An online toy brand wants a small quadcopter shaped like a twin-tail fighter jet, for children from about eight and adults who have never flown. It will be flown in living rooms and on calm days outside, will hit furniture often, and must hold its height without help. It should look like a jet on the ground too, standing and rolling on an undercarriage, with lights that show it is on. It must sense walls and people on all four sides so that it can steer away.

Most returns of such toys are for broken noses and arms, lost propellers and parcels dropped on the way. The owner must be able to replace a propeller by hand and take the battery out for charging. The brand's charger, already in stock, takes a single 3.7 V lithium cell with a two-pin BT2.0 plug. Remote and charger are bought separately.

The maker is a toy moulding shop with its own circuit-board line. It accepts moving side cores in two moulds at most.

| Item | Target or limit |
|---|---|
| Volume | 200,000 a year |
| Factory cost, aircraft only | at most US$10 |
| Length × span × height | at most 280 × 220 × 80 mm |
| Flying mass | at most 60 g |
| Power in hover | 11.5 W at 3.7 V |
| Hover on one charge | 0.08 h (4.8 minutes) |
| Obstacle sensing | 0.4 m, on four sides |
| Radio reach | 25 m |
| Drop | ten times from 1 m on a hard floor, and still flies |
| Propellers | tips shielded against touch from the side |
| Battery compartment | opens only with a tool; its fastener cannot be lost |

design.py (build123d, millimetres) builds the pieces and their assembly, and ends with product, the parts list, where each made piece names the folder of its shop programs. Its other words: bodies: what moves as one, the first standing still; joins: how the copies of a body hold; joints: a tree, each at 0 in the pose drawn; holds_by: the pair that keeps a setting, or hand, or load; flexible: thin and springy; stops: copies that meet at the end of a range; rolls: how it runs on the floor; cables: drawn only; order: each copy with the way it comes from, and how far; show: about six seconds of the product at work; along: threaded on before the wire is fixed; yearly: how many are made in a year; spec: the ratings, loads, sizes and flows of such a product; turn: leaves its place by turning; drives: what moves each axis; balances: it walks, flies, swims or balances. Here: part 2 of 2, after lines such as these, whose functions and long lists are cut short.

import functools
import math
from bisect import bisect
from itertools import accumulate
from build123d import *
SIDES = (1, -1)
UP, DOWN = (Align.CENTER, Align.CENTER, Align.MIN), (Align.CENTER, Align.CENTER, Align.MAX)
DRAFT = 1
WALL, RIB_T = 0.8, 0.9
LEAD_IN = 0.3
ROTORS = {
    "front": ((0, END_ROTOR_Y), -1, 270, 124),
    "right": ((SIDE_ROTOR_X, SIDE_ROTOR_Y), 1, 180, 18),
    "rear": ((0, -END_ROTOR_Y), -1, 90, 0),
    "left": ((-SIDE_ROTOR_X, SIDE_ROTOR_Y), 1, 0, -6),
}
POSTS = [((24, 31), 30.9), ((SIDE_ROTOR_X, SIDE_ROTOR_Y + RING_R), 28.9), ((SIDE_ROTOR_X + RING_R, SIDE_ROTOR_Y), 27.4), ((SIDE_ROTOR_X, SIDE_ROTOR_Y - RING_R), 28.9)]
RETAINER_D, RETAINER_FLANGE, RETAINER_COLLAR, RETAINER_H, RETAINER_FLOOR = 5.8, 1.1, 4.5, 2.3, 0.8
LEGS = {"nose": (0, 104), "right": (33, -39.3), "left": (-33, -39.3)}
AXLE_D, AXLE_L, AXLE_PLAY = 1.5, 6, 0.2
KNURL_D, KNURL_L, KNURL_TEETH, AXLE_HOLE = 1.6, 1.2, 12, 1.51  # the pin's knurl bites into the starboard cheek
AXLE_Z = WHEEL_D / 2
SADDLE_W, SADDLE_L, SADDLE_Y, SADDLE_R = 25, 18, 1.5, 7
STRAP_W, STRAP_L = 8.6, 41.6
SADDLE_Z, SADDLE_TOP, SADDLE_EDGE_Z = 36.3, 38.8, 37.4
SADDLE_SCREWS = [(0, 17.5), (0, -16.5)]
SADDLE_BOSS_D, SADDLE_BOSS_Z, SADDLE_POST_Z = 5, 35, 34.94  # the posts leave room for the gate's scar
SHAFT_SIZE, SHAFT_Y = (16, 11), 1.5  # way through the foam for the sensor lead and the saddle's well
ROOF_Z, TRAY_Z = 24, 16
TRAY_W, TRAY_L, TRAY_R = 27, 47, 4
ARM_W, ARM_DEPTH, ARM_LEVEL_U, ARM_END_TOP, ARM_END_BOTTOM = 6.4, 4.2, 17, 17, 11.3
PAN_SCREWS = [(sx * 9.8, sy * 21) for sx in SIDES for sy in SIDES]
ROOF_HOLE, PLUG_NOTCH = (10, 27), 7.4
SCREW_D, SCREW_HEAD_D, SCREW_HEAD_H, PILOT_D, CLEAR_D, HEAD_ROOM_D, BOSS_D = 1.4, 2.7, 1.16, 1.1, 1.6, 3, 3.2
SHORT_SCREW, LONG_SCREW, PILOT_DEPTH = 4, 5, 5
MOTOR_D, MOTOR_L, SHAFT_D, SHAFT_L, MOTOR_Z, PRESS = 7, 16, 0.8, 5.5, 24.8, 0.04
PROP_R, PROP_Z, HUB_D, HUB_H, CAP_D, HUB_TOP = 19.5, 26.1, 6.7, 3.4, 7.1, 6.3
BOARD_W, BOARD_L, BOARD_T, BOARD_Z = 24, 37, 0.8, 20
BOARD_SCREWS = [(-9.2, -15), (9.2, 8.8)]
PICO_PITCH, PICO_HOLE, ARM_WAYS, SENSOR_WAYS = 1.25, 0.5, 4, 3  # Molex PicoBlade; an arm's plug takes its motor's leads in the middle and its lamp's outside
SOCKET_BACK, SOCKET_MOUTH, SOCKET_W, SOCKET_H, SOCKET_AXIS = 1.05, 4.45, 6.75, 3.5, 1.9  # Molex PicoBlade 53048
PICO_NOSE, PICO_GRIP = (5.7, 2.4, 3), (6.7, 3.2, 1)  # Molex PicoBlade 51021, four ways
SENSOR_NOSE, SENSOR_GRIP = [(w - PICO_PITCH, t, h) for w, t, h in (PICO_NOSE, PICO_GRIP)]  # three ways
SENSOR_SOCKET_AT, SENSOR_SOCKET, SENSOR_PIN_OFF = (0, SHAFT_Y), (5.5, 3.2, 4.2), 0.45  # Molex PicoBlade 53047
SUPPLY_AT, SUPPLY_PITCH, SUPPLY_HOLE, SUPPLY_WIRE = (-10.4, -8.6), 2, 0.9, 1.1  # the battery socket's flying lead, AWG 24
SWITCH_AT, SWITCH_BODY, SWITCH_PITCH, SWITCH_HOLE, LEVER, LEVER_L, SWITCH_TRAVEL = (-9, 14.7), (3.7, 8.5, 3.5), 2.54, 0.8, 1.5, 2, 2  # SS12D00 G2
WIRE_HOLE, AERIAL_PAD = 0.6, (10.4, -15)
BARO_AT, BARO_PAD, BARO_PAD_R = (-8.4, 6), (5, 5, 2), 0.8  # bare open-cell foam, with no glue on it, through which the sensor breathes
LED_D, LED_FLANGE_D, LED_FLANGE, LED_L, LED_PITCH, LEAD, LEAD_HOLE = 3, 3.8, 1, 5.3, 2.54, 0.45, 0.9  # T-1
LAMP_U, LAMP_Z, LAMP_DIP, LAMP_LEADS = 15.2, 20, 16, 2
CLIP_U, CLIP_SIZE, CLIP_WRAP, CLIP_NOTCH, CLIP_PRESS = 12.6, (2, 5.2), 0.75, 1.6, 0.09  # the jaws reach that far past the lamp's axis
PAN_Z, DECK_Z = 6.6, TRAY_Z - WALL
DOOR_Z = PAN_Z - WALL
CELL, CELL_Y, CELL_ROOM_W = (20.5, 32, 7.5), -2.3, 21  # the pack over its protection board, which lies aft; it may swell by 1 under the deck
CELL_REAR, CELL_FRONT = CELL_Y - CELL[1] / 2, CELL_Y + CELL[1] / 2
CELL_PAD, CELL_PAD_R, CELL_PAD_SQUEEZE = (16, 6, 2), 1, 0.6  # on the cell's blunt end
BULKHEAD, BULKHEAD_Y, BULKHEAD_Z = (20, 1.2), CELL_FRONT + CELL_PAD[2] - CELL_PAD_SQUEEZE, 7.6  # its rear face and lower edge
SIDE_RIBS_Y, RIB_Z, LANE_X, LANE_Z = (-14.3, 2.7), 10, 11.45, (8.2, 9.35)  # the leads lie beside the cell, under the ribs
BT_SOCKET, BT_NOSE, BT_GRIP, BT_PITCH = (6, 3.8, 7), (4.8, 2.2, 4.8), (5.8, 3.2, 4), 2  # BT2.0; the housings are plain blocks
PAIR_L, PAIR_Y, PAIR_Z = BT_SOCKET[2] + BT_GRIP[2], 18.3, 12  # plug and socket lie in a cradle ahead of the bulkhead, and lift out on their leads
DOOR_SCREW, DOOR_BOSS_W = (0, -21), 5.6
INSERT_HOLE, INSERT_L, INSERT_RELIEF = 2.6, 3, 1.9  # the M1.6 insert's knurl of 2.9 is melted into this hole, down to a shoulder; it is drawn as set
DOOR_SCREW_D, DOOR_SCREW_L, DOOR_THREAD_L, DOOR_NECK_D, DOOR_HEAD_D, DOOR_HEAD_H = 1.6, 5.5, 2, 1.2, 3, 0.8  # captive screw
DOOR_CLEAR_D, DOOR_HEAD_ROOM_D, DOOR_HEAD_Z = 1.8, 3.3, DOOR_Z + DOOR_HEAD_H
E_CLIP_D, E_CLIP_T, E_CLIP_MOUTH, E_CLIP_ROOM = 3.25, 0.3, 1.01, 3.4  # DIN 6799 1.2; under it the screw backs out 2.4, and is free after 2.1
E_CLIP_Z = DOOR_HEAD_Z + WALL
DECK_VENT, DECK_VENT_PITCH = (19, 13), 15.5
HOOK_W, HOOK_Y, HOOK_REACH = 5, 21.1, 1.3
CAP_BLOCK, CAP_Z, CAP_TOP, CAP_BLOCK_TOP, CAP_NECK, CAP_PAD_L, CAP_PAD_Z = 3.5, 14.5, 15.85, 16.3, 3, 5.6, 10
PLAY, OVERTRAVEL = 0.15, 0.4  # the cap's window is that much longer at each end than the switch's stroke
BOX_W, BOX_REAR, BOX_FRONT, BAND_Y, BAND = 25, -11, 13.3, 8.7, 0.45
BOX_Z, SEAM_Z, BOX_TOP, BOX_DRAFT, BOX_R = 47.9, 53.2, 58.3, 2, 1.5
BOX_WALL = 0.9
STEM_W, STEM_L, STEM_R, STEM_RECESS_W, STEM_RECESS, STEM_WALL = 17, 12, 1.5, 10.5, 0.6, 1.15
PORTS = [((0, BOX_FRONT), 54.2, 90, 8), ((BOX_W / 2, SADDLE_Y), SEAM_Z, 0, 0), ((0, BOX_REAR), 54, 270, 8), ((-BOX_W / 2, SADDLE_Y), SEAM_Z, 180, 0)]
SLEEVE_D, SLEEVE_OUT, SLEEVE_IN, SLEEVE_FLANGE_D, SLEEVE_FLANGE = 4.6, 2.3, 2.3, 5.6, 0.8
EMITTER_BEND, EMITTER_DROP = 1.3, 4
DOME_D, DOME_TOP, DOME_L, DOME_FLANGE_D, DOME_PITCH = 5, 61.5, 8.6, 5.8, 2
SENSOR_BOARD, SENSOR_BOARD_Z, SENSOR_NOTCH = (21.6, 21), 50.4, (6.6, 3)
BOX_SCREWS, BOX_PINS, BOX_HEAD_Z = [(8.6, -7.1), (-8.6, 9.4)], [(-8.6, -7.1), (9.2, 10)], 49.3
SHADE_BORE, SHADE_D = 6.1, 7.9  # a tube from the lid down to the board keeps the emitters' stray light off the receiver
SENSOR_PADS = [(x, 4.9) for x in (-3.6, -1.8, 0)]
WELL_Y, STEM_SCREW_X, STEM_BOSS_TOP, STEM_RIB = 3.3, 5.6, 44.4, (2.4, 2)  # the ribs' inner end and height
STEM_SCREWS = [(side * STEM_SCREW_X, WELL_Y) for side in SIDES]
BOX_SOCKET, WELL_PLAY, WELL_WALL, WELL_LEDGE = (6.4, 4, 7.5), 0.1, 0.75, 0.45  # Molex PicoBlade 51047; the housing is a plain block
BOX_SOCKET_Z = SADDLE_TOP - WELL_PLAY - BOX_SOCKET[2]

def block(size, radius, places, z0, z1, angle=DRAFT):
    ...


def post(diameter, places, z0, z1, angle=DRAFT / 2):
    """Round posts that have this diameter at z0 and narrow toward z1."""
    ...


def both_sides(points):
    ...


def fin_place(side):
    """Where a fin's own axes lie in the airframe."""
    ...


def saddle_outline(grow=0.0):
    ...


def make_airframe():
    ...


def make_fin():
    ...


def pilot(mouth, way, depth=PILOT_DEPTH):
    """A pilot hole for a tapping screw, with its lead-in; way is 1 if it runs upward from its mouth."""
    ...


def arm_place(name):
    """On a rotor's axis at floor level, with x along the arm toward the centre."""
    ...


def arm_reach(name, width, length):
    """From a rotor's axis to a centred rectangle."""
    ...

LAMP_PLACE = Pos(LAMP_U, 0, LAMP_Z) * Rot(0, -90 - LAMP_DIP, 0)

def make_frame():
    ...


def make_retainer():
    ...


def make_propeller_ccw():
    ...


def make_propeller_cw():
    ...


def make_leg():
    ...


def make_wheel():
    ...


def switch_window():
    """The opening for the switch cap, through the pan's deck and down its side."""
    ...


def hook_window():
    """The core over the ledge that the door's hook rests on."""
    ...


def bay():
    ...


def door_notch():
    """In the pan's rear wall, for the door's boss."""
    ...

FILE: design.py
@functools.cache
def make_belly_pan():
    side, end, rear = TRAY_W / 2 - WALL / 2, TRAY_L / 2 - WALL / 2, CELL_REAR - 0.1  # the middles of the walls, and the face behind the cell
    with BuildPart() as pan:
        add(block((TRAY_W, TRAY_L), TRAY_R, [(0, 0)], TRAY_Z, PAN_Z, -DRAFT))
        add(bay(), mode=Mode.SUBTRACT)
        add(door_notch(), mode=Mode.SUBTRACT)
        # Ribs beside and behind the cell, the insert's boss and the ledge for the door's hook
        add(block((side - CELL_ROOM_W / 2, RIB_T), 0.2, both_sides([((side + CELL_ROOM_W / 2) / 2, y) for y in SIDE_RIBS_Y]), DECK_Z, RIB_Z, DRAFT / 2))
        add(block((2 * side, RIB_T), 0.2, [(0, rear - RIB_T / 2)], DECK_Z, RIB_Z, DRAFT / 2))
        add(block((DOOR_BOSS_W, end + rear - WALL / 2), 0.2, [(0, (rear - WALL / 2 - end) / 2)], DECK_Z, RIB_Z, DRAFT / 2))
        with Locations((0, HOOK_Y + 1, PAN_Z)):
            Box(HOOK_W + 1, 2, WALL, align=UP)
        add(block((HOOK_W + 1.2, WALL), 0.2, [(0, end - WALL / 2)], DECK_Z, PAN_Z + WALL, DRAFT / 2))
        # The bulkhead, braced to the front wall by the ends of the plug's cradle, which are slotted for the leads
        middle, brace, stop = BULKHEAD_Y + BULKHEAD[1] / 2, PAIR_L / 2 + PLAY + RIB_T / 2, PAIR_Y + BT_SOCKET[1] / 2 + 0.1
        add(block(BULKHEAD, 0.3, [(0, middle)], DECK_Z, BULKHEAD_Z, DRAFT / 2))
        add(block((RIB_T, end - middle), 0.2, both_sides([(brace, (end + middle) / 2)]), DECK_Z, PAIR_Z - BT_SOCKET[0] / 2, DRAFT / 2))
        add(block((2 * RIB_T, SUPPLY_WIRE), 0.2, both_sides([(brace, PAIR_Y)]), PAIR_Z + (BT_PITCH + SUPPLY_WIRE) / 2, PAN_Z, -DRAFT), mode=Mode.SUBTRACT)
        add(block((RIB_T, end - stop), 0.2, both_sides([(HOOK_W / 2 + 1.7, (end + stop) / 2)]), DECK_Z, RIB_Z, DRAFT / 2))
        # Keys that locate it in the tray
        add(block((0.9, 5), 0.2, both_sides([(TRAY_W / 2 - WALL - 0.55, 6)]), TRAY_Z, TRAY_Z + 1, 5))
        add(block((4, 0.9), 0.2, [(way * 5.8, way * (TRAY_L / 2 - WALL - 0.55)) for way in SIDES], TRAY_Z, TRAY_Z + 1, 5))
        add(switch_window() + hook_window(), mode=Mode.SUBTRACT)
        # The flying socket passes the rear vent, and its leads are pushed into a slit that grips them
        add(block(DECK_VENT, 1.5, [(0, CELL_Y + y) for y in row(2, DECK_VENT_PITCH)], DECK_Z, TRAY_Z, -DRAFT), mode=Mode.SUBTRACT)
        add(block((5, 2 * SUPPLY_WIRE - 0.1), 0.5, [(2.5 - LANE_X - SUPPLY_WIRE / 2, SUPPLY_AT[1])], DECK_Z, TRAY_Z, -DRAFT), mode=Mode.SUBTRACT)
        with Locations(*[(x, y, DECK_Z) for x, y in PAN_SCREWS]):
            Cylinder(CLEAR_D / 2, WALL, align=UP, mode=Mode.SUBTRACT)
        with Locations(Pos(*DOOR_SCREW, RIB_Z) * Rot(180, 0, 0)):
            CounterBoreHole(INSERT_RELIEF / 2, INSERT_HOLE / 2, INSERT_L, DECK_Z - RIB_Z)
    return pan.part


def hook_slot():
    """The core under the door's hook."""
    return Solid.make_box(HOOK_W + 0.4, HOOK_REACH + 0.1, 2 * WALL + PLAY, Plane((-HOOK_W / 2 - 0.2, HOOK_Y - PLAY, DOOR_Z)))


@functools.cache
def make_battery_door():
    grow = 2 * (TRAY_Z - PAN_Z) * math.tan(math.radians(DRAFT))
    with BuildPart() as door:
        add(block((TRAY_W + grow, TRAY_L + grow), TRAY_R + grow / 2, [(0, 0)], PAN_Z, DOOR_Z, 3))
        fillet(door.faces().sort_by(Axis.Z)[0].edges(), 0.6)
        # The boss that bears on the pan's, open to port for the screw's clip
        rear, front = -TRAY_L / 2 - 0.1, CELL_REAR - PLAY
        add(block((DOOR_BOSS_W, front - rear), 0.3, [(0, (front + rear) / 2)], PAN_Z, RIB_Z))
        add(block((2 * E_CLIP_ROOM, E_CLIP_ROOM), 1, [(-E_CLIP_ROOM / 2, DOOR_SCREW[1])], E_CLIP_Z, RIB_Z, -DRAFT / 2), mode=Mode.SUBTRACT)
        # Guide ribs and the hook
        add(block((1.2, TRAY_L - 14), 0.2, both_sides([(TRAY_W / 2 - WALL - 0.6, 0)]), PAN_Z, PAN_Z + 1, 2))
        with BuildSketch(Plane.YZ):
            back, under = HOOK_Y - PLAY, PAN_Z + WALL + PLAY
            Polygon((back - WALL, PAN_Z), (back, PAN_Z), (back, under), (back + HOOK_REACH - 0.4, under), (back + HOOK_REACH, under + 0.3),
                    (back + HOOK_REACH, under + WALL), (back - WALL, under + WALL), align=None)
        extrude(amount=HOOK_W / 2, both=True)
        add(hook_slot(), mode=Mode.SUBTRACT)
        with Locations(Pos(*DOOR_SCREW, DOOR_Z) * Rot(180, 0, 0)):
            CounterBoreHole(DOOR_CLEAR_D / 2, DOOR_HEAD_ROOM_D / 2, DOOR_HEAD_Z - DOOR_Z)
    return door.part


@functools.cache
def make_switch_cap():
    """About the switch's lever; the thumb pad hangs outside the pan."""
    out = TRAY_W / 2 + SWITCH_AT[0] + 2 * PLAY
    with BuildPart() as cap:
        add(block((CAP_BLOCK, CAP_BLOCK), 0.4, [(0, 0)], CAP_TOP, CAP_Z) + block((CAP_BLOCK, CAP_BLOCK), 0.4, [(0, 0)], CAP_TOP, CAP_BLOCK_TOP))
        add(block((out, CAP_NECK), 0.2, [(-out / 2 - 0.5, 0)], CAP_TOP, CAP_Z))
        add(block((1.2, CAP_PAD_L), 0.3, [(-out - 0.6, 0)], CAP_TOP, CAP_PAD_Z))
        add(block((1.4, 1), 0.3, [(-out - 1.1, 0)], CAP_TOP, CAP_PAD_Z + 0.6))
        with Locations((0, 0, CAP_BLOCK_TOP)):
            Box(LEVER - PRESS, LEVER - PRESS, CAP_BLOCK_TOP - CAP_Z, align=DOWN, mode=Mode.SUBTRACT)
    return cap.part


def saddle_roof(drop=0.0):
    """All that lies under the saddle's top, which is level under the stem and falls to each side."""
    with BuildPart() as roof:
        with BuildSketch(Plane.XZ) as profile:
            fall = (SADDLE_TOP - SADDLE_EDGE_Z) / (SADDLE_W - STEM_W) * 2
            half = [(SADDLE_W / 2 + 1, SADDLE_BOSS_Z - 2), (SADDLE_W / 2 + 1, SADDLE_EDGE_Z - fall - drop), (STEM_W / 2, SADDLE_TOP - drop)]
            Polygon(*half, *[(-x, z) for x, z in half[::-1]], align=None)
        extrude(amount=STRAP_L, both=True)
    return roof.part


def well(grow=0.0):
    """The room for the box's socket, which enters from above and stands on a ledge at each end."""
    size = [side + 2 * (WELL_PLAY + grow) for side in BOX_SOCKET[:2]]
    return block(size, 0.2 + grow, [(0, WELL_Y)], BOX_SOCKET_Z - grow, SADDLE_TOP, -DRAFT / 2)[0]


@functools.cache
def make_saddle():
    with BuildPart() as saddle:
        extrude(Pos(0, 0, SADDLE_Z) * saddle_outline(), amount=SADDLE_TOP - SADDLE_Z)
        add(saddle_roof(), mode=Mode.INTERSECT)
        with BuildPart(mode=Mode.SUBTRACT):
            extrude(Pos(0, 0, SADDLE_Z) * saddle_outline(-0.9), amount=SADDLE_TOP - SADDLE_Z)
            add(saddle_roof(WALL), mode=Mode.INTERSECT)
        add(post(SADDLE_BOSS_D, SADDLE_SCREWS, SADDLE_BOSS_Z, SADDLE_TOP - WALL, -DRAFT))
        with Locations(*[(x, y, SADDLE_TOP) for x, y in SADDLE_SCREWS]):
            CounterBoreHole(CLEAR_D / 2, HEAD_ROOM_D / 2, SADDLE_TOP - SADDLE_BOSS_Z - WALL)
        # The socket's well, the holes for the stem's screws, and the key on which a reversed stem's bosses land
        size = [side + 2 * (WELL_PLAY + WELL_WALL) for side in BOX_SOCKET[:2]]
        add(block(size, WELL_WALL, [(0, WELL_Y)], BOX_SOCKET_Z - WELL_WALL, SADDLE_TOP - WALL, -DRAFT / 2))
        add(well(), mode=Mode.SUBTRACT)
        mouth = (BOX_SOCKET[0] + 2 * (WELL_PLAY - WELL_LEDGE), BOX_SOCKET[1] + 2 * WELL_PLAY)
        add(block(mouth, 0.2, [(0, WELL_Y)], BOX_SOCKET_Z, BOX_SOCKET_Z - WELL_WALL, -DRAFT), mode=Mode.SUBTRACT)
        with Locations(*[(x, y, SADDLE_TOP) for x, y in STEM_SCREWS]):
            Cylinder(CLEAR_D / 2, WALL, align=DOWN, mode=Mode.SUBTRACT)
        key_y = STEM_L / 2 - STEM_RECESS - STEM_WALL - 0.75
        add(block((STEM_W - 2 * BOX_WALL - 1.2, RIB_T), 0.3, [(0, SADDLE_Y - key_y)], SADDLE_TOP, SADDLE_TOP + 1.2, 5))
    return saddle.part


BOX_Y, BOX_L = (BOX_FRONT + BOX_REAR) / 2, BOX_FRONT - BOX_REAR


def port_place(port):
    """On the box's wall, with z looking out and x along the wall."""
    (x, y), z, heading, tilt = port
    return Pos(x, y, z) * Rot(0, 0, heading + 90) * Rot(90 - tilt, 0, 0)


def box_room(z):
    way = 1 if z > SEAM_Z else -1
    return block((BOX_W - 2 * BOX_WALL, BOX_L - 2 * BOX_WALL - 0.1), 0.8, [(0, BOX_Y - 0.05)], SEAM_Z, z - way * BOX_WALL, BOX_DRAFT)[0]


def box_shell(z):
    """Half of the sensor box, from the seam to z, with its raised band and the notches for the sleeves."""
    way = 1 if z > SEAM_Z else -1
    with BuildPart() as shell:
        for size, y, end in (((BOX_W, BOX_L - 2), BOX_Y - 1, z), ((BOX_W + 2 * BAND, BOX_FRONT - BAND_Y), (BOX_FRONT + BAND_Y) / 2, z + way * BAND)):
            lump = block(size, BOX_R, [(0, y)], SEAM_Z, end, BOX_DRAFT)[0]
            add(lump.fillet(BOX_R - 0.4, lump.faces().sort_by(Axis.Z)[-1 if way > 0 else 0].edges()))
        add(box_room(z), mode=Mode.SUBTRACT)
        with Locations(*map(port_place, PORTS)):
            Cylinder(SLEEVE_D / 2 + 0.05, 4 * BOX_WALL, mode=Mode.SUBTRACT)
            if way > 0:
                Box(SLEEVE_D + 0.1, SLEEVE_D, 4 * BOX_WALL, align=(Align.CENTER, Align.MAX, Align.CENTER), mode=Mode.SUBTRACT)
    return shell.part


def stem_bore():
    return block((STEM_W - 2 * BOX_WALL, STEM_L - 2 * STEM_WALL - 2 * STEM_RECESS), 0.8, [(0, SADDLE_Y)], BOX_Z + BOX_WALL, SADDLE_TOP)[0]


@functools.cache
def make_sensor_base():
    with BuildPart() as base:
        add(box_shell(BOX_Z))
        with BuildPart():
            add(block((STEM_W, STEM_L), STEM_R, [(0, SADDLE_Y)], BOX_Z, SADDLE_TOP))
            add(block((STEM_RECESS_W, 2), 0.4, [(0, SADDLE_Y + way * (STEM_L / 2 + 1 - STEM_RECESS)) for way in SIDES], BOX_Z, SADDLE_TOP, -DRAFT), mode=Mode.SUBTRACT)
        add(stem_bore(), mode=Mode.SUBTRACT)
        # Bosses for the saddle's screws in the stem's front corners, with ribs that hold the socket down
        reach, height = STEM_RIB
        with BuildPart():
            add(block((2 * BOSS_D, 2 * BOSS_D), BOSS_D / 2, both_sides([(STEM_SCREW_X + BOSS_D / 2, WELL_Y + BOSS_D / 2)]), STEM_BOSS_TOP, SADDLE_TOP, -DRAFT / 2))
            add(stem_bore(), mode=Mode.INTERSECT)
        add(block((STEM_SCREW_X - reach, BOX_WALL), 0.2, both_sides([((STEM_SCREW_X + reach) / 2, WELL_Y)]), SADDLE_TOP, SADDLE_TOP + height))
        add([pilot((x, y, SADDLE_TOP), 1, PILOT_DEPTH - 0.2) for x, y in STEM_SCREWS], mode=Mode.SUBTRACT)
        # Seats for the board, with the screws' heads sunk into them
        with BuildPart():
            add(block((6, 6), 1.5, [(x + math.copysign(0.6, x), y + math.copysign(0.6, y)) for x, y in BOX_SCREWS], SENSOR_BOARD_Z, BOX_Z, -DRAFT))
            add(box_room(BOX_Z), mode=Mode.INTERSECT)
        add(post(1.8, BOX_PINS, SENSOR_BOARD_Z, BOX_Z + BOX_WALL, -DRAFT))
        with Locations(*[Pos(x, y, BOX_Z - BAND) * Rot(180, 0, 0) for x, y in BOX_SCREWS]):
            CounterBoreHole(CLEAR_D / 2, HEAD_ROOM_D / 2, BOX_HEAD_Z - BOX_Z + BAND, SEAM_Z - BOX_Z)
    return base.part


@functools.cache
def make_sensor_lid():
    with BuildPart() as lid:
        add(box_shell(BOX_TOP))
        with Locations((0, 0, BOX_TOP)):
            Cylinder(DOME_D / 2 + 0.1, BOX_WALL, align=DOWN, mode=Mode.SUBTRACT)
        # The receiver's shade
        add(post(SHADE_D, [(0, 0)], BOX_TOP - BOX_WALL, SENSOR_BOARD_Z + BOARD_T))
        add(post(SHADE_BORE, [(0, 0)], BOX_TOP - BOX_WALL, SENSOR_BOARD_Z + BOARD_T, -DRAFT / 2), mode=Mode.SUBTRACT)
        # Bosses and pins that hold the board down
        add(post(BOSS_D, BOX_SCREWS, SENSOR_BOARD_Z + BOARD_T, BOX_TOP - BOX_WALL, -DRAFT / 2) + post(1.6, BOX_PINS, SENSOR_BOARD_Z + BOARD_T, BOX_TOP - BOX_WALL, -DRAFT))
        add([pilot((x, y, SENSOR_BOARD_Z + BOARD_T), 1, PILOT_DEPTH + 1) for x, y in BOX_SCREWS], mode=Mode.SUBTRACT)
    return lid.part


@functools.cache
def make_emitter_sleeve():
    with BuildPart() as sleeve:
        with BuildSketch(Plane.XZ):
            bore, shoulder = LED_D / 2 + 0.05, SLEEVE_FLANGE - SLEEVE_IN
            Polygon((bore + 0.1, -SLEEVE_IN), (SLEEVE_FLANGE_D / 2, -SLEEVE_IN), (SLEEVE_FLANGE_D / 2, shoulder), (SLEEVE_D / 2, shoulder),
                    (SLEEVE_D / 2 - 0.05, SLEEVE_OUT), (bore - 0.03, SLEEVE_OUT), (bore + 0.02, LEAD_IN - SLEEVE_IN), align=None)
        revolve(axis=Axis.Z)
    return sleeve.part


@functools.cache
def make_baro_pad():
    with BuildPart() as pad:
        with BuildSketch():
            RectangleRounded(*BARO_PAD[:2], BARO_PAD_R)
        extrude(amount=BARO_PAD[2])
    return pad.part


@functools.cache
def make_cell_pad():
    with BuildPart() as pad:
        with BuildSketch():
            RectangleRounded(*CELL_PAD[:2], CELL_PAD_R)
        extrude(amount=CELL_PAD[2])
    return pad.part

# Where the leads of the soldered parts pass the boards
def socket_place(name):
    """An arm's socket hangs under the board, its pins on the origin and its mouth toward the arm."""
    return arm_place(name) * Pos(arm_reach(name, BOARD_W, BOARD_L) + SOCKET_MOUTH, 0, BOARD_Z) * Rot(0, 180, 0)


def plan_of(place, x=0.0, y=0.0, z=0.0):
    point = (place * Pos(x, y, z)).position
    return round(point.X, 3), round(point.Y, 3)


def row(count, pitch):
    return [(k - (count - 1) / 2) * pitch for k in range(count)]


MOTOR_PINS = {name: [plan_of(socket_place(name), 0, v) for v in row(ARM_WAYS, PICO_PITCH)] for name in ROTORS}
SENSOR_PINS = [(SENSOR_SOCKET_AT[0] + x, SENSOR_SOCKET_AT[1] - SENSOR_PIN_OFF) for x in row(SENSOR_WAYS, PICO_PITCH)]
SUPPLY_PINS = [(SUPPLY_AT[0], SUPPLY_AT[1] + y) for y in row(2, SUPPLY_PITCH)]
SWITCH_PINS = [(SWITCH_AT[0], SWITCH_AT[1] + y) for y in row(3, SWITCH_PITCH)]
EMITTER_PLACES = [port_place(port) * Pos(0, 0, -SLEEVE_IN - LED_FLANGE) for port in PORTS]
EMITTER_PINS = [[plan_of(place, x, SENSOR_BOARD_Z + BOARD_T / 2 - place.position.Z, -EMITTER_BEND) for x in row(2, LED_PITCH)] for place in EMITTER_PLACES]
RECEIVER_PINS = [(x, 0) for x in row(3, DOME_PITCH)]


@functools.cache
def make_flight_board():
    with BuildPart() as board:
        with BuildSketch():
            RectangleRounded(BOARD_W, BOARD_L, 1)
            for places, diameter in ((BOARD_SCREWS, CLEAR_D), (sum(MOTOR_PINS.values(), SENSOR_PINS), PICO_HOLE), (SUPPLY_PINS, SUPPLY_HOLE),
                                     (SWITCH_PINS, SWITCH_HOLE), ([AERIAL_PAD], WIRE_HOLE)):
                with Locations(*places):
                    Circle(diameter / 2, mode=Mode.SUBTRACT)
        extrude(amount=BOARD_T)
    return board.part


def sensor_board_outline():
    with BuildSketch() as plan:
        with Locations((0, BOX_Y)):
            Rectangle(*SENSOR_BOARD)
        with Locations(*[Pos(*place) * Rot(0, 0, heading + 90) * Pos(0, SLEEVE_IN + 0.5 - SENSOR_NOTCH[1] / 2) for place, _, heading, _ in PORTS]):
            Rectangle(*SENSOR_NOTCH, mode=Mode.SUBTRACT)
        fillet(plan.vertices(), 0.5)
    return plan.sketch


@functools.cache
def make_sensor_board():
    with BuildPart() as board:
        with BuildSketch():
            add(sensor_board_outline())
            for places, diameter in ((BOX_SCREWS, CLEAR_D), (sum(EMITTER_PINS, RECEIVER_PINS), LEAD_HOLE), (SENSOR_PADS, WIRE_HOLE)):
                with Locations(*places):
                    Circle(diameter / 2, mode=Mode.SUBTRACT)
        extrude(amount=BOARD_T)
    return board.part


# Bought parts
@functools.cache
def make_motor_can():
    with BuildPart() as can:
        Cylinder(MOTOR_D / 2, MOTOR_L, align=DOWN)
        chamfer(can.edges().filter_by(GeomType.CIRCLE), 0.2)
        Cylinder(1.2, 0.6, align=UP)
        with Locations((0, 0, 0.6)):
            Cylinder(SHAFT_D / 2 + 0.02, MOTOR_L - 1.4, align=DOWN, mode=Mode.SUBTRACT)
    return can.part


@functools.cache
def make_motor_rotor():
    with BuildPart() as rotor:
        with Locations((0, 0, SHAFT_L)):
            Cylinder(SHAFT_D / 2, SHAFT_L + MOTOR_L - 2.05, align=DOWN)
    return rotor.part


def tapping_screw(length):
    with BuildPart() as screw:
        with BuildSketch(Plane.XZ):
            Polygon((0, -length), (0.15, -length), (SCREW_D / 2, 0.8 * SCREW_D - length), (SCREW_D / 2, 0), (SCREW_HEAD_D / 2, 0),
                    (SCREW_HEAD_D / 2, 0.67), (0.95, SCREW_HEAD_H), (0, SCREW_HEAD_H), align=None)
        revolve(axis=Axis.Z)
        with Locations((0, 0, SCREW_HEAD_H)), PolarLocations(0, 2, 0, 180):
            Box(1.5, 0.35, 0.6, align=DOWN, mode=Mode.SUBTRACT)
    return screw.part


@functools.cache
def make_screw():
    return tapping_screw(LONG_SCREW)


@functools.cache
def make_board_screw():
    return tapping_screw(SHORT_SCREW)


@functools.cache
def make_door_screw():
    with BuildPart() as screw:
        with BuildSketch(Plane.XZ):
            shoulder = DOOR_THREAD_L - DOOR_SCREW_L
            Polygon((0, -DOOR_SCREW_L), (DOOR_SCREW_D / 2 - 0.2, -DOOR_SCREW_L), (DOOR_SCREW_D / 2, 0.2 - DOOR_SCREW_L), (DOOR_SCREW_D / 2, shoulder),
                    (DOOR_NECK_D / 2, shoulder), (DOOR_NECK_D / 2, 0), (DOOR_HEAD_D / 2, 0), (DOOR_HEAD_D / 2, 0.5), (1.1, DOOR_HEAD_H), (0, DOOR_HEAD_H), align=None)
        revolve(axis=Axis.Z)
        with Locations((0, 0, DOOR_HEAD_H)), PolarLocations(0, 2, 0, 180):
            Box(1.7, 0.4, 0.55, align=DOWN, mode=Mode.SUBTRACT)
    return screw.part


@functools.cache
def make_door_clip():
    with BuildPart() as clip:
        with BuildSketch():
            Circle(E_CLIP_D / 2)
            Circle(DOOR_NECK_D / 2, mode=Mode.SUBTRACT)
            throat = DOOR_NECK_D / 2 - 0.1
            half = [(E_CLIP_MOUTH / 2, 0), (E_CLIP_MOUTH / 2, -throat), (E_CLIP_MOUTH, -E_CLIP_D / 2)]
            Polygon(*half[::-1], *[(-x, y) for x, y in half], align=None, mode=Mode.SUBTRACT)
        extrude(amount=E_CLIP_T)
    return clip.part


@functools.cache
def make_insert():
    with BuildPart() as insert:
        Cylinder(INSERT_HOLE / 2, INSERT_L, align=DOWN)
        Hole(DOOR_SCREW_D / 2)
    return insert.part


@functools.cache
def make_axle_pin():
    with BuildPart() as pin:
        Cylinder(AXLE_D / 2, AXLE_L, align=UP)
        chamfer(pin.edges().filter_by(GeomType.CIRCLE).sort_by(Axis.Z)[0], 0.15)
        with BuildSketch(Plane.XY.offset(AXLE_L)):
            with PolarLocations(KNURL_D / 2 - 0.2, KNURL_TEETH):
                RegularPolygon(0.2, 4)
        extrude(amount=-KNURL_L)
    return pin.part


@functools.cache
def make_battery():
    with BuildPart() as cell:
        Box(*CELL, align=UP)
        fillet(cell.edges().filter_by(Axis.Y), 1.5)
    return cell.part


def domed_case(diameter, length, flange_d):
    with BuildPart() as case:
        Cylinder(flange_d / 2, LED_FLANGE, align=UP)
        Cylinder(diameter / 2, length - diameter / 2, align=UP)
        with Locations((0, 0, length - diameter / 2)):
            Sphere(diameter / 2, 0, 90, align=UP)
    return case.part


@functools.cache
def make_lamp():
    with BuildPart() as lamp:
        add(domed_case(LED_D, LED_L, LED_FLANGE_D))
        with Locations(*[(0, y) for y in row(2, LED_PITCH)]):
            Box(LEAD, LEAD, LAMP_LEADS, align=DOWN)
    return lamp.part


@functools.cache
def make_emitter():
    with BuildPart() as emitter:
        add(domed_case(LED_D, LED_L, LED_FLANGE_D))
        with Locations(*[(x, 0) for x in row(2, LED_PITCH)]):
            Box(LEAD, LEAD, EMITTER_BEND + LEAD / 2, align=DOWN)
            with Locations((0, -EMITTER_DROP / 2, -EMITTER_BEND)):
                Box(LEAD, EMITTER_DROP, LEAD)
    return emitter.part


@functools.cache
def make_receiver():
    with BuildPart() as receiver:
        add(domed_case(DOME_D, DOME_L, DOME_FLANGE_D))
        with Locations(*RECEIVER_PINS):
            Box(LEAD, LEAD, DOME_TOP - DOME_L - SENSOR_BOARD_Z + 0.8, align=DOWN)
    return receiver.part


def plug(nose, grip):
    """A housing that enters along -z, with a key along one side and a friction bump on each flank; its origin lies in the socket's mouth."""
    with BuildPart() as housing:
        add(plug_room(nose))
        Box(nose[0] + PRESS, nose[1] / 2, nose[2] - 1, align=DOWN)
        Box(*grip, align=UP)
    return housing.part


def plug_room(nose):
    with BuildPart() as room:
        Box(*nose, align=DOWN)
        with Locations((0, nose[1] / 2)):
            Box(0.6, 0.5, nose[2], align=DOWN)
    return room.part


def plain_socket(size, nose):
    """A housing with its mouth upward and its origin in its tail."""
    with BuildPart() as socket:
        Box(*size, align=UP)
        add(Pos(0, 0, size[2]) * plug_room(nose), mode=Mode.SUBTRACT)
    return socket.part


@functools.cache
def make_motor_plug():
    return plug(PICO_NOSE, PICO_GRIP)


@functools.cache
def make_sensor_plug():
    return plug(SENSOR_NOSE, SENSOR_GRIP)


@functools.cache
def make_battery_plug():
    return plug(BT_NOSE, BT_GRIP)


MOTOR_PLUG_PLACE = Pos(SOCKET_MOUTH, 0, SOCKET_AXIS) * Rot(0, 90, 0) * Rot(0, 0, 90)


@functools.cache
def make_motor_socket():
    with BuildPart() as socket:
        with Locations(((SOCKET_MOUTH - SOCKET_BACK) / 2, 0)):
            Box(SOCKET_MOUTH + SOCKET_BACK, SOCKET_W, SOCKET_H, align=UP)
        add(MOTOR_PLUG_PLACE * plug_room(PICO_NOSE), mode=Mode.SUBTRACT)
        with Locations(*[(0, y) for y in row(ARM_WAYS, PICO_PITCH)]):
            Cylinder(0.2, BOARD_T + 1, align=DOWN)
    return socket.part


@functools.cache
def make_sensor_socket():
    with BuildPart() as socket:
        add(plain_socket(SENSOR_SOCKET, SENSOR_NOSE))
        with Locations(*[(x, -SENSOR_PIN_OFF) for x in row(SENSOR_WAYS, PICO_PITCH)]):
            Cylinder(0.2, BOARD_T + 1, align=DOWN)
    return socket.part


@functools.cache
def make_box_socket():
    return plain_socket(BOX_SOCKET, SENSOR_NOSE)


@functools.cache
def make_battery_socket():
    return plain_socket(BT_SOCKET, BT_NOSE)


@functools.cache
def make_switch_body():
    with BuildPart() as switch:
        Box(*SWITCH_BODY, align=DOWN)
        with Locations((0, 0, -SWITCH_BODY[2])):
            Box(LEVER + 0.1, LEVER + SWITCH_TRAVEL, 1, align=UP, mode=Mode.SUBTRACT)
        with Locations((0, 0, 0.5 - SWITCH_BODY[2])):
            Box(LEVER + 1.1, LEVER + SWITCH_TRAVEL + 2.2, 1.6, align=UP, mode=Mode.SUBTRACT)
        with Locations(*[(0, y) for y in row(3, SWITCH_PITCH)]):
            Cylinder(0.3, BOARD_T + 1, align=UP)
    return switch.part


@functools.cache
def make_switch_slider():
    with BuildPart() as slider:
        with Locations((0, 0, 0.52 - SWITCH_BODY[2])):
            Box(LEVER + 1, LEVER + 2, 1.56, align=UP)
            Box(LEVER, LEVER, LEVER_L + 0.52, align=DOWN)
    return slider.part


# Where the copies stand
FLIP = Rot(180, 0, 0)
MOTOR_PLACES = {name: Pos(*place, MOTOR_Z) for name, (place, *_) in ROTORS.items()}
RETAINER_PLACES = [Pos(*p, z) for place, z in POSTS for p in both_sides([place])]
SENSOR_SOCKET_PLACE = Pos(*SENSOR_SOCKET_AT, BOARD_Z + BOARD_T)
BOX_SOCKET_PLACE = Pos(0, WELL_Y, BOX_SOCKET_Z + BOX_SOCKET[2]) * FLIP
SENSOR_PLUG_PLACES = [SENSOR_SOCKET_PLACE * Pos(0, 0, SENSOR_SOCKET[2]), BOX_SOCKET_PLACE * Pos(0, 0, BOX_SOCKET[2])]
BATTERY_SOCKET_PLACE = Pos(-PAIR_L / 2, PAIR_Y, PAIR_Z) * Rot(0, 90, 0)
BATTERY_PLUG_PLACE = BATTERY_SOCKET_PLACE * Pos(0, 0, BT_SOCKET[2])
SWITCH_ON = Pos(SWITCH_AT[0], SWITCH_AT[1] + SWITCH_TRAVEL / 2)


def propeller_places(hand):
    return [Pos(*place, PROP_Z) * Rot(0, 0, angle) for place, h, _, angle in ROTORS.values() if h == hand]


if __name__ == "__main__":
    assembly = Compound(children=[
        Location() * make_airframe(),  # Airframe-1
        *[fin_place(side) * make_fin() for side in SIDES],  # Fin
        Location() * make_frame(),  # Frame-1
        *[place * make_retainer() for place in RETAINER_PLACES],  # Retainer
        *[place * make_motor_can() for place in MOTOR_PLACES.values()],  # Motor can
        *[place * make_motor_rotor() for place in MOTOR_PLACES.values()],  # Motor rotor
        *[place * make_propeller_cw() for place in propeller_places(-1)],  # Propeller CW
        *[place * make_propeller_ccw() for place in propeller_places(1)],  # Propeller CCW
        *[Pos(*place) * make_leg() for place in LEGS.values()],  # Leg
        *[Pos(*place, AXLE_Z) * Rot(0, 90, 0) * make_wheel() for place in LEGS.values()],  # Wheel
        *[Pos(x - AXLE_L / 2, y, AXLE_Z) * Rot(0, 90, 0) * make_axle_pin() for x, y in LEGS.values()],  # Axle pin
        Pos(0, 0, BOARD_Z) * make_flight_board(),  # Flight board-1
        Pos(*BARO_AT, ROOF_Z - WALL - BARO_PAD[2]) * make_baro_pad(),  # Baro pad-1
        *[socket_place(name) * make_motor_socket() for name in ROTORS],  # Motor socket
        *[socket_place(name) * MOTOR_PLUG_PLACE * make_motor_plug() for name in ROTORS],  # Motor plug
        *[arm_place(name) * LAMP_PLACE * make_lamp() for name in ROTORS],  # Lamp
        SENSOR_SOCKET_PLACE * make_sensor_socket(),  # Sensor socket-1
        BOX_SOCKET_PLACE * make_box_socket(),  # Box socket-1
        *[place * make_sensor_plug() for place in SENSOR_PLUG_PLACES],  # Sensor plug
        BATTERY_SOCKET_PLACE * make_battery_socket(),  # Battery socket-1
        BATTERY_PLUG_PLACE * make_battery_plug(),  # Battery plug-1
        Pos(*SWITCH_AT, BOARD_Z) * make_switch_body(),  # Switch body-1
        SWITCH_ON * Pos(0, 0, BOARD_Z) * make_switch_slider(),  # Switch slider-1
        SWITCH_ON * make_switch_cap(),  # Switch cap-1
        Location() * make_belly_pan(),  # Belly pan-1
        Pos(0, CELL_Y, PAN_Z) * make_battery(),  # Battery-1
        Pos(0, CELL_FRONT, BULKHEAD_Z + CELL_PAD[1] / 2) * Rot(-90, 0, 0) * make_cell_pad(),  # Cell pad-1
        Location() * make_battery_door(),  # Battery door-1
        Location() * make_saddle(),  # Saddle-1
        Location() * make_sensor_base(),  # Sensor base-1
        Location() * make_sensor_lid(),  # Sensor lid-1
        Pos(0, 0, SENSOR_BOARD_Z) * make_sensor_board(),  # Sensor board-1
        *[port_place(port) * make_emitter_sleeve() for port in PORTS],  # Emitter sleeve
        *[place * make_emitter() for place in EMITTER_PLACES],  # Emitter
        Pos(0, 0, DOME_TOP - DOME_L) * make_receiver(),  # Receiver-1
        *[place * Pos(0, 0, RETAINER_FLOOR) * make_screw() for place in RETAINER_PLACES],  # Screw
        *[Pos(*place, SADDLE_BOSS_Z + WALL) * make_screw() for place in SADDLE_SCREWS],  # Screw
        *[Pos(*place, DECK_Z) * FLIP * make_screw() for place in PAN_SCREWS],  # Screw
        *[Pos(*place, BOX_HEAD_Z) * FLIP * make_screw() for place in BOX_SCREWS],  # Screw
        *[Pos(*place, SADDLE_TOP - WALL) * FLIP * make_screw() for place in STEM_SCREWS],  # Screw
        Pos(*DOOR_SCREW, RIB_Z) * FLIP * make_insert(),  # Insert-1
        Pos(*DOOR_SCREW, DOOR_HEAD_Z) * FLIP * make_door_screw(),  # Door screw-1
        Pos(*DOOR_SCREW, E_CLIP_Z) * Rot(0, 0, 90) * make_door_clip(),  # Door clip-1
        *[Pos(*place, BOARD_Z) * FLIP * make_board_screw() for place in BOARD_SCREWS],  # Board screw
    ])


def copies(piece, last, first=1):
    return [f"{piece}-{k}" for k in range(first, last + 1)]


def way(place, direction):
    return [round(v, 3) for v in (place * Pos(*direction)).position - place.position]


def cable(diameter, colour, place, points):
    """A lead through points, each with its direction, given in that place's axes."""
    return {"d": diameter, "finish": f"{colour} plastic",
            "through": [["airframe", [round(v, 2) for v in (place * Pos(*p)).position], way(place, d)] for p, d in points]}


def under_arch(angle, v, drop):
    """A point and direction in an arm's channel, that far round the arch from its top and that far under its ceiling."""
    run, rise = ARM_LEVEL_U - MOTOR_D / 2 - 0.4, ROOF_Z - ARM_END_TOP + 0.8 * WALL
    radius, a = (run ** 2 + rise ** 2) / (2 * rise), math.radians(angle)
    return (ARM_LEVEL_U - (radius - drop) * math.sin(a), v, ROOF_Z - WALL - radius + (radius - drop) * math.cos(a)), (math.cos(a), 0, math.sin(a))


def motor_lead(name, side):
    foot, edge = MOTOR_Z - MOTOR_L, CLIP_NOTCH / 4
    end = arm_reach(name, BOARD_W, BOARD_L) - PICO_GRIP[2]
    colour = {1: ("white", "black"), -1: ("red", "blue")}[ROTORS[name][1]][side > 0]
    return cable(0.6, colour, arm_place(name), [
        ((1.6, side * edge, foot), (0, 0, -1)), ((3.5, side * edge, foot - 1.9), (1, 0, 0)), ((5.4, side * edge, foot), (0, 0, 1)),
        under_arch(48, side * edge, 0.9), under_arch(28, side * edge, 0.5), under_arch(8, side * edge, 0.5),
        ((end, side * PICO_PITCH / 2, BOARD_Z - SOCKET_AXIS), (1, 0, 0))])


def lamp_lead(name, side):
    start = (LAMP_PLACE * Pos(0, side * LED_PITCH / 2, -LAMP_LEADS)).position
    end = arm_reach(name, BOARD_W, BOARD_L) - PICO_GRIP[2]
    return cable(0.5, "red" if side < 0 else "black", arm_place(name), [
        (tuple(start), way(LAMP_PLACE, (0, 0, -1))), ((end, side * 1.5 * PICO_PITCH, BOARD_Z - SOCKET_AXIS), (1, 0, 0))])


def lane(side, k):
    """Forward beside the cell, under its rib, then up and round the bulkhead into the cradle."""
    bend, z = 3 * SUPPLY_WIRE, PAIR_Z + row(2, BT_PITCH)[k]
    return [((side * LANE_X, SIDE_RIBS_Y[1] + WALL, LANE_Z[k]), (0, 1, 0)), ((side * LANE_X, PAIR_Y - bend, z), (0, 1, 0)),
            ((side * (LANE_X - bend), PAIR_Y, z), (-side, 0, 0)), ((side * PAIR_L / 2, PAIR_Y, z), (-side, 0, 0))]


def battery_lead(k):
    """From the cell's rear end along its starboard side to the plug."""
    bend, z = 3.5, LANE_Z[k]
    return cable(SUPPLY_WIRE, ("red", "black")[k], Location(), [
        ((LANE_X - 2 * bend, CELL_REAR, z), (0, -1, 0)), ((LANE_X - bend, CELL_REAR - bend, z), (1, 0, 0)), ((LANE_X, CELL_REAR, z), (0, 1, 0)), *lane(1, k)])


def supply_lead(k):
    """From the board through the deck's slit and along the port side to the socket. 38 of it lie free, so that plug and socket come out of the bay into the hand."""
    y, top = SUPPLY_AT[1] + row(2, SUPPLY_WIRE)[k], LANE_Z[1] + 3 * SUPPLY_WIRE
    return cable(SUPPLY_WIRE, ("red", "black")[k], Location(), [
        ((*SUPPLY_PINS[k], BOARD_Z), (0, 0, -1)), ((-LANE_X, y, TRAY_Z), (0, 0, -1)), ((-LANE_X, y, top), (0, 0, -1)),
        ((-LANE_X, y + top - LANE_Z[k], LANE_Z[k]), (0, 1, 0)), *lane(-1, k)])


def sensor_lead(k):
    """Between its two plugs. The slack lies in a loop in the hollow, and lets the upper plug be held 25 above the foam."""
    x, bend, loop = row(SENSOR_WAYS, PICO_PITCH)[k], 1.75, SHAFT_Y - 13
    low, high = BOARD_Z + BOARD_T + SENSOR_SOCKET[2] + SENSOR_GRIP[2], BOX_SOCKET_Z - SENSOR_GRIP[2]
    turns = [(SHAFT_Y, low, (0, 0, 1)), (SHAFT_Y - bend, low + bend, (0, -1, 0)), (loop, low + bend, (0, -1, 0)), (loop - bend, low + 2 * bend, (0, 0, 1)),
             (loop, low + 3 * bend, (0, 1, 0)), (WELL_Y - bend, high - bend, (0, 1, 0)), (WELL_Y, high, (0, 0, 1))]
    return cable(0.55, ("red", "yellow", "black")[k], Location(), [((x, y, z), direction) for y, z, direction in turns])


def stem_lead(k):
    """From the box's socket up the stem to the sensor board."""
    return cable(0.55, ("red", "yellow", "black")[k], Location(), [
        ((row(SENSOR_WAYS, PICO_PITCH)[k], WELL_Y, BOX_SOCKET_Z + BOX_SOCKET[2]), (0, 0, 1)), ((*SENSOR_PADS[k], SENSOR_BOARD_Z), (0, 0, 1))])


def aerial():
    """A quarter wave, 31 long: under the tray's roof, then up through it into the foam's hollow."""
    (x, y), z, lane = AERIAL_PAD, ROOF_Z - WALL - 0.4, ROOF_HOLE[0] / 2 - 1.3
    return cable(0.5, "white", Location(), [((x, y, BOARD_Z + BOARD_T), (0, 0, 1)), ((x - 1.8, y, z), (-1, 0, 0)), ((lane + 2, y, z), (-1, 0, 0)), ((lane, y + 2, z), (0, 1, 0)),
                                            ((lane, y + 6, z + 2.4), (0, 1, 1.4)), ((lane, y + 12, z + 6.4), (0, 1, 0)), ((lane, y + 22.7, z + 6.4), (0, 1, 0))])


MOTOR = "coreless motor 716, 3.7 V, 14000 rpm/V, 0.7 ohm, 1.7 A at full throttle, 0.8 shaft"
SWITCH = "slide switch SS12D00 G2, 0.3 A 30 V, with detent"
PROPELLERS = dict(zip(ROTORS, ("Propeller CW-1", "Propeller CCW-1", "Propeller CW-2", "Propeller CCW-2")))
NUMBERED = list(enumerate(ROTORS, 1))
ABOVE, BELOW = [0, 0, 1], [0, 0, -1]
FOAM, BLACK = "#232324 plastic", "#2b2b2c plastic"
SPIN = {f"{name} rotor": hand for name, (_, hand, *_) in ROTORS.items()}

product = {
    "name": "Fighter-jet quadcopter",
    "yearly": 200000,
    "pieces": {
        "Airframe": {"folder": "airframe", "material": "foam", "finish": FOAM},
        "Fin": {"folder": "fin", "material": "foam", "finish": FOAM},
        "Frame": {"folder": "frame", "material": "PP", "finish": BLACK},
        "Retainer": {"folder": "retainer", "material": "PP", "finish": "black plastic"},
        "Propeller CW": {"folder": "propeller_cw", "material": "PP", "finish": BLACK},
        "Propeller CCW": {"folder": "propeller_ccw", "material": "PP", "finish": BLACK},
        "Leg": {"folder": "leg", "material": "ABS", "finish": BLACK},
        "Wheel": {"folder": "wheel", "material": "PP", "finish": "black plastic"},
        "Belly pan": {"folder": "belly_pan", "material": "PP", "finish": BLACK},
        "Battery door": {"folder": "battery_door", "material": "PP", "finish": BLACK},
        "Switch cap": {"folder": "switch_cap", "material": "ABS", "finish": BLACK},
        "Saddle": {"folder": "saddle", "material": "PP", "finish": BLACK},
        "Sensor base": {"folder": "sensor_base", "material": "PP", "finish": "#353536 plastic"},
        "Sensor lid": {"folder": "sensor_lid", "material": "PP", "finish": "#353536 plastic"},
        "Emitter sleeve": {"folder": "emitter_sleeve", "material": "PP", "finish": "black plastic"},
        "Baro pad": {"folder": "baro_pad", "material": "foam", "finish": "dark grey plastic"},  # open-cell
        "Cell pad": {"folder": "cell_pad", "material": "foam", "finish": "dark grey plastic"},  # self-adhesive EVA
        "Flight board": {"folder": "flight_board", "material": "FR4", "finish": "green plastic"},
        "Sensor board": {"folder": "sensor_board", "material": "FR4", "finish": "green plastic"},
        "Motor can": {"bought": MOTOR, "finish": "chrome", "material": "steel", "grams": 2.47},
        "Motor rotor": {"bought": MOTOR, "finish": "chrome", "material": "steel", "grams": 0.08},
        "Battery": {"bought": "lithium-polymer battery 752030, 3.7 V 300 mAh 25C, 50C in bursts, 32 x 20.5 x 7.5 with protection circuit and thermistor", "finish": "aluminium", "grams": 8},
        "Battery plug": {"bought": "plug BT2.0, 9 A, on the battery's lead", "finish": "white plastic", "material": "PA6", "grams": 0.12},
        "Battery socket": {"bought": "socket BT2.0, 9 A, on a flying lead", "finish": "white plastic", "material": "PA6", "grams": 0.14},
        "Motor plug": {"bought": "plug Molex PicoBlade 51021-0400", "finish": "white plastic", "material": "PA6", "grams": 0.06},
        "Motor socket": {"bought": "socket Molex PicoBlade 53048-0410", "finish": "white plastic", "material": "PA6", "grams": 0.11},
        "Sensor plug": {"bought": "plug Molex PicoBlade 51021-0300", "finish": "white plastic", "material": "PA6", "grams": 0.05},
        "Sensor socket": {"bought": "socket Molex PicoBlade 53047-0310", "finish": "white plastic", "material": "PA6", "grams": 0.07},
        "Box socket": {"bought": "socket Molex PicoBlade 51047-0300, on the sensor board's leads", "finish": "white plastic", "material": "PA6", "grams": 0.11},
        "Switch body": {"bought": SWITCH, "finish": "zinc steel", "grams": 0.22},
        "Switch slider": {"bought": SWITCH, "finish": "black plastic", "grams": 0.03},
        "Lamp": {"bought": "blue LED T-1, 3 V 0.03 W", "finish": "clear", "grams": 0.08},
        "Emitter": {"bought": "infrared LED T-1, 940 nm, 1.3 V 0.03 W, leads formed", "finish": "#15151c plastic", "grams": 0.09},
        "Receiver": {"bought": "infrared receiver 38 kHz, 2 to 5 V, 5 mm dome", "finish": "#08080a plastic", "grams": 0.25},
        "Axle pin": {"bought": "knurled pin 1.5 x 6, straight knurl 1.6 at one end", "finish": "blackened steel", "material": "steel", "grams": 0.083},
        "Screw": {"bought": "TAPPING 1.4x5", "finish": "blackened steel"},
        "Board screw": {"bought": "TAPPING 1.4x4"},
        "Door screw": {"bought": "captive screw M1.6 x 5.5, cross recess, neck 1.2", "finish": "blackened steel", "material": "steel", "grams": 0.09,
                       "threads": [{"male": True, "d": DOOR_SCREW_D, "pitch": 0.35, "from": [0, 0, DOOR_THREAD_L - DOOR_SCREW_L], "to": [0, 0, -DOOR_SCREW_L]}]},
        "Door clip": {"bought": "E-clip DIN 6799 1.2", "finish": "blackened steel", "material": "spring steel", "grams": 0.013, "flexible": True},
        "Insert": {"bought": "INSERT M1.6x3"},
    },
    "bodies": {
        "airframe": ["Airframe-1", "Frame-1"],
        **{f"{name} rotor": [f"Motor rotor-{k}", PROPELLERS[name]] for k, name in NUMBERED},
        **{f"{name} wheel": [f"Wheel-{k}"] for k, name in enumerate(LEGS, 1)},
        "switch": ["Switch slider-1", "Switch cap-1"],
    },
    "joins": [
        *[[part, "Airframe-1", "glue"] for part in copies("Fin", 2) + copies("Leg", 3)],  # contact cement on flame-treated foam
        *[[f"Axle pin-{k}", f"Leg-{k}", "press"] for k in (1, 2, 3)],
        *[[can, "Frame-1", how] for can in copies("Motor can", 4) for how in ("press", "snap")],
        *[[PROPELLERS[name], f"Motor rotor-{k}", "press"] for k, name in NUMBERED],
        *[[lamp, "Frame-1", "press"] for lamp in copies("Lamp", 4)],
        ["Cell pad-1", "Battery-1", "glue"],
        *[[part, "Flight board-1", "solder"] for part in copies("Motor socket", 4) + ["Sensor socket-1", "Switch body-1"]],
        # Each plug is held by its friction lock and its contacts
        *[[plug_, plug_.replace("plug", "socket"), "press"] for plug_ in copies("Motor plug", 4) + ["Sensor plug-1", "Battery plug-1"]],
        ["Sensor plug-2", "Box socket-1", "press"],
        *[[part, "Sensor board-1", "solder"] for part in copies("Emitter", 4) + ["Receiver-1"]],
        ["Switch cap-1", "Switch slider-1", "press"],  # the pan's window keeps it on
        ["Insert-1", "Belly pan-1", "press"],  # set hot: the plastic flows into its knurl
        ["Door clip-1", "Door screw-1", "snap"],
    ],
    "joints": [
        *[{"name": f"{name} rotor", "type": "hinge", "on": "airframe", "moves": f"{name} rotor", "at": [*place, MOTOR_Z], "axis": ABOVE} for name, (place, *_) in ROTORS.items()],
        *[{"name": f"{name} wheel", "type": "hinge", "on": "airframe", "moves": f"{name} wheel", "at": [*place, AXLE_Z], "axis": [1, 0, 0]} for name, place in LEGS.items()],
        {"name": "power", "type": "slide", "on": "airframe", "moves": "switch", "at": [*SWITCH_AT, BOARD_Z - SWITCH_BODY[2]], "axis": [0, 1, 0],
         "range": [-SWITCH_TRAVEL, 0], "holds_by": ["Switch slider-1", "Switch body-1"]},
    ],
    "stops": [{"joint": "power", "at": end, "between": ["Switch slider-1", "Switch body-1"]} for end in (-SWITCH_TRAVEL, 0)],
    # Each rotor: 35000 rpm and 1.1 mN m at full throttle, for 0.23 N; 26000 rpm and 0.63 mN m in hover; 3.5 mN m stalled; 50000 rpm free.
    "drives": [{"joint": f"{name} rotor", "by": [f"Motor can-{k}", f"Motor rotor-{k}"], "rated": 0.0008, "peak": 0.0035, "speed": 300000, "brake": False} for k, name in NUMBERED],
    "balances": True,
    "rolls": {"along": [0, 1, 0], "wheels": [[f"{name} wheel", f"Wheel-{k}"] for k, name in enumerate(LEGS, 1)]},
    # VBAT: the cell, 3.7 V, 7.5 A at 25C and 15 A in bursts; plug and flying socket (9 A), leads of AWG 24 to J1, high-side transistor Q6, which the switch turns on. Off cuts motors and logic alike.
    # The cell's own circuit cuts it off on a short, on over- or undervoltage and, by its thermistor, on heat.
    # VMOT: 3.7 V, 3.1 A in hover, 6.9 A at full throttle. Each motor: flyback diode (1 A, 9 A for 8 ms), low-side transistor Q1 to Q4 (5 A, 20 A in pulses), shunt R18 to R21 (20 milliohm),
    # the middle ways of plug J2 to J5 (2 A each, continuously), two leads of AWG 28 in its arm.
    # The controller reads each shunt in the on-time, 1000 times a second, and trims that motor's duty to 2 A. The stall current of 5.1 A, which gives the peak torque, so flows
    # for 1 ms at most, and warms a contact by 0.3 K. A motor that stays at the limit for 0.2 s is jammed, and all four are stopped: it has then warmed by 0.5 K, and the cell has given 7.1 A.
    # Blue lamps: VMOT, 5 mA each, resistor and transistor Q5, the outer ways of J2 to J5, two leads in each arm. Red lamps: on the board.
    # +2V5: regulator U5, 250 mA; controller, radio with its aerial, motion sensor, pressure sensor, and by J6, a lead with two plugs and the box's socket the sensor board with its emitters and receiver.
    "cables": [
        *[motor_lead(name, side) for name in ROTORS for side in SIDES],
        *[lamp_lead(name, side) for name in ROTORS for side in SIDES],
        *[lead(k) for lead in (battery_lead, supply_lead) for k in range(2)],
        *[lead(k) for lead in (sensor_lead, stem_lead) for k in range(SENSOR_WAYS)],
        aerial(),
    ],
    "order": [
        {"put": ["Frame-1"]},
        *[{"put": [f"Motor can-{k}", f"Motor rotor-{k}"], "from": BELOW, "travel": 26} for k, _ in NUMBERED],
        *[{"put": [f"Lamp-{k}"], "path": [way(arm_place(name) * LAMP_PLACE, (0, 0, -3.6)), [0, 0, -14]]} for k, name in NUMBERED],
        {"put": ["Baro pad-1"], "from": BELOW, "travel": 10},
        {"group": "flight board", "steps": [
            {"put": ["Flight board-1"]},
            {"put": copies("Motor socket", 4), "from": BELOW, "travel": 5},
            {"put": ["Switch body-1", "Switch slider-1"], "from": BELOW, "travel": 5},
            {"put": ["Sensor socket-1"], "from": ABOVE, "travel": 5},
            {"put": ["Switch cap-1"], "from": BELOW, "travel": 6}]},
        {"put": ["@flight board"], "from": BELOW, "travel": 15},
        {"put": copies("Board screw", 2), "from": BELOW, "travel": 10},
        *[{"put": [f"Motor plug-{k}"], "path": [way(arm_place(name), (-PICO_NOSE[2] - 0.5, 0, 0)), [0, 0, -14]]} for k, name in NUMBERED],
        {"put": ["Sensor plug-1"], "from": ABOVE, "travel": 6},
        {"group": "pan", "steps": [{"put": ["Belly pan-1"]}, {"put": ["Insert-1"], "from": BELOW, "travel": 5}]},
        {"put": ["@pan"], "from": BELOW, "travel": 12},
        {"put": copies("Screw", 14, 11), "from": BELOW, "travel": 14},
        *[{"group": f"{name} gear", "steps": [
            {"put": [f"Leg-{k}"]},
            {"put": [f"Wheel-{k}"], "from": BELOW, "travel": 10},
            {"put": [f"Axle pin-{k}"], "from": [1, 0, 0], "travel": 10}]} for k, name in enumerate(LEGS, 1)],
        {"group": "foam", "steps": [
            {"put": ["Airframe-1"]},
            *[{"put": [f"Fin-{k}"], "from": way(fin_place(side), (0, 1, 0)), "travel": 12} for k, side in enumerate(SIDES, 1)],
            *[{"put": [f"@{name} gear"], "from": BELOW, "travel": 10} for name in LEGS]]},
        {"put": ["@foam"], "from": ABOVE, "travel": 40},
        {"put": copies("Retainer", 8), "from": ABOVE, "travel": 8},
        {"put": copies("Screw", 8), "from": ABOVE, "travel": 8},

        {"group": "eyes", "steps": [
            {"put": ["Sensor board-1"]},
            {"put": ["Receiver-1"], "from": ABOVE, "travel": 6},
            *[step for k, port in enumerate(PORTS, 1) for step in (
                {"put": [f"Emitter-{k}"], "from": way(port_place(port), (0, 1, 0)), "travel": 6},
                {"put": [f"Emitter sleeve-{k}"], "from": way(port_place(port), (0, 0, 1)), "travel": 6})]]},
        {"group": "sensor box", "steps": [
            {"put": ["Sensor base-1"]},
            {"put": ["@eyes"], "from": ABOVE, "travel": 8},
            {"put": ["Sensor lid-1"], "from": ABOVE, "travel": 12},
            {"put": copies("Screw", 16, 15), "from": BELOW, "travel": 16},
            {"put": ["Box socket-1"], "from": BELOW, "travel": 8},
            {"put": ["Saddle-1"], "from": BELOW, "travel": 12},
            {"put": copies("Screw", 18, 17), "from": BELOW, "travel": 12},
            {"put": ["Sensor plug-2"], "from": BELOW, "travel": 6}]},
        {"put": ["@sensor box"], "from": ABOVE, "travel": 14},
        {"put": copies("Screw", 10, 9), "from": ABOVE, "travel": 10},
        {"put": list(PROPELLERS.values()), "from": ABOVE, "travel": 22},
        {"group": "cell", "steps": [{"put": ["Battery-1"]}, {"put": ["Cell pad-1"], "from": [0, 1, 0], "travel": 5}]},
        {"group": "plugged pair", "steps": [{"put": ["Battery socket-1"]}, {"put": ["Battery plug-1"], "from": [1, 0, 0], "travel": 8}]},
        {"put": ["@cell"], "from": BELOW, "travel": 10},
        {"put": ["@plugged pair"], "from": BELOW, "travel": 12},
        {"group": "door", "steps": [
            {"put": ["Battery door-1"]},
            {"put": ["Door screw-1"], "from": BELOW, "travel": 8},
            {"put": ["Door clip-1"], "from": [-1, 0, 0], "travel": 5}]},
        # The door is hooked in at the front and swung shut as its screw is driven
        {"put": ["@door"], "turn": {"at": [0, TRAY_L / 2, RIB_Z], "axis": [1, 0, 0], "angle": 3}, "path": [[0, -HOOK_REACH - 0.3, 0], [0, 0, -8]]},
    ],
    "show": [
        {"move": {"power": -SWITCH_TRAVEL}, "seconds": 0.4},
        {"move": {"power": 0}, "seconds": 0.4},
        {"light": True, "seconds": 0.4},
        {"move": {joint: 1080 * hand for joint, hand in SPIN.items()}, "seconds": 1.5},
        {"move": {**{joint: 5400 * hand for joint, hand in SPIN.items()}, "roll": 180}, "seconds": 3.3, "steady": True},
    ],
    "spec": {
        "grams": 53,
        "size": [None, 255, None],
        "volts": 3.7, "watts": 11.5, "run_hours": 0.08,  # in hover
    },
}
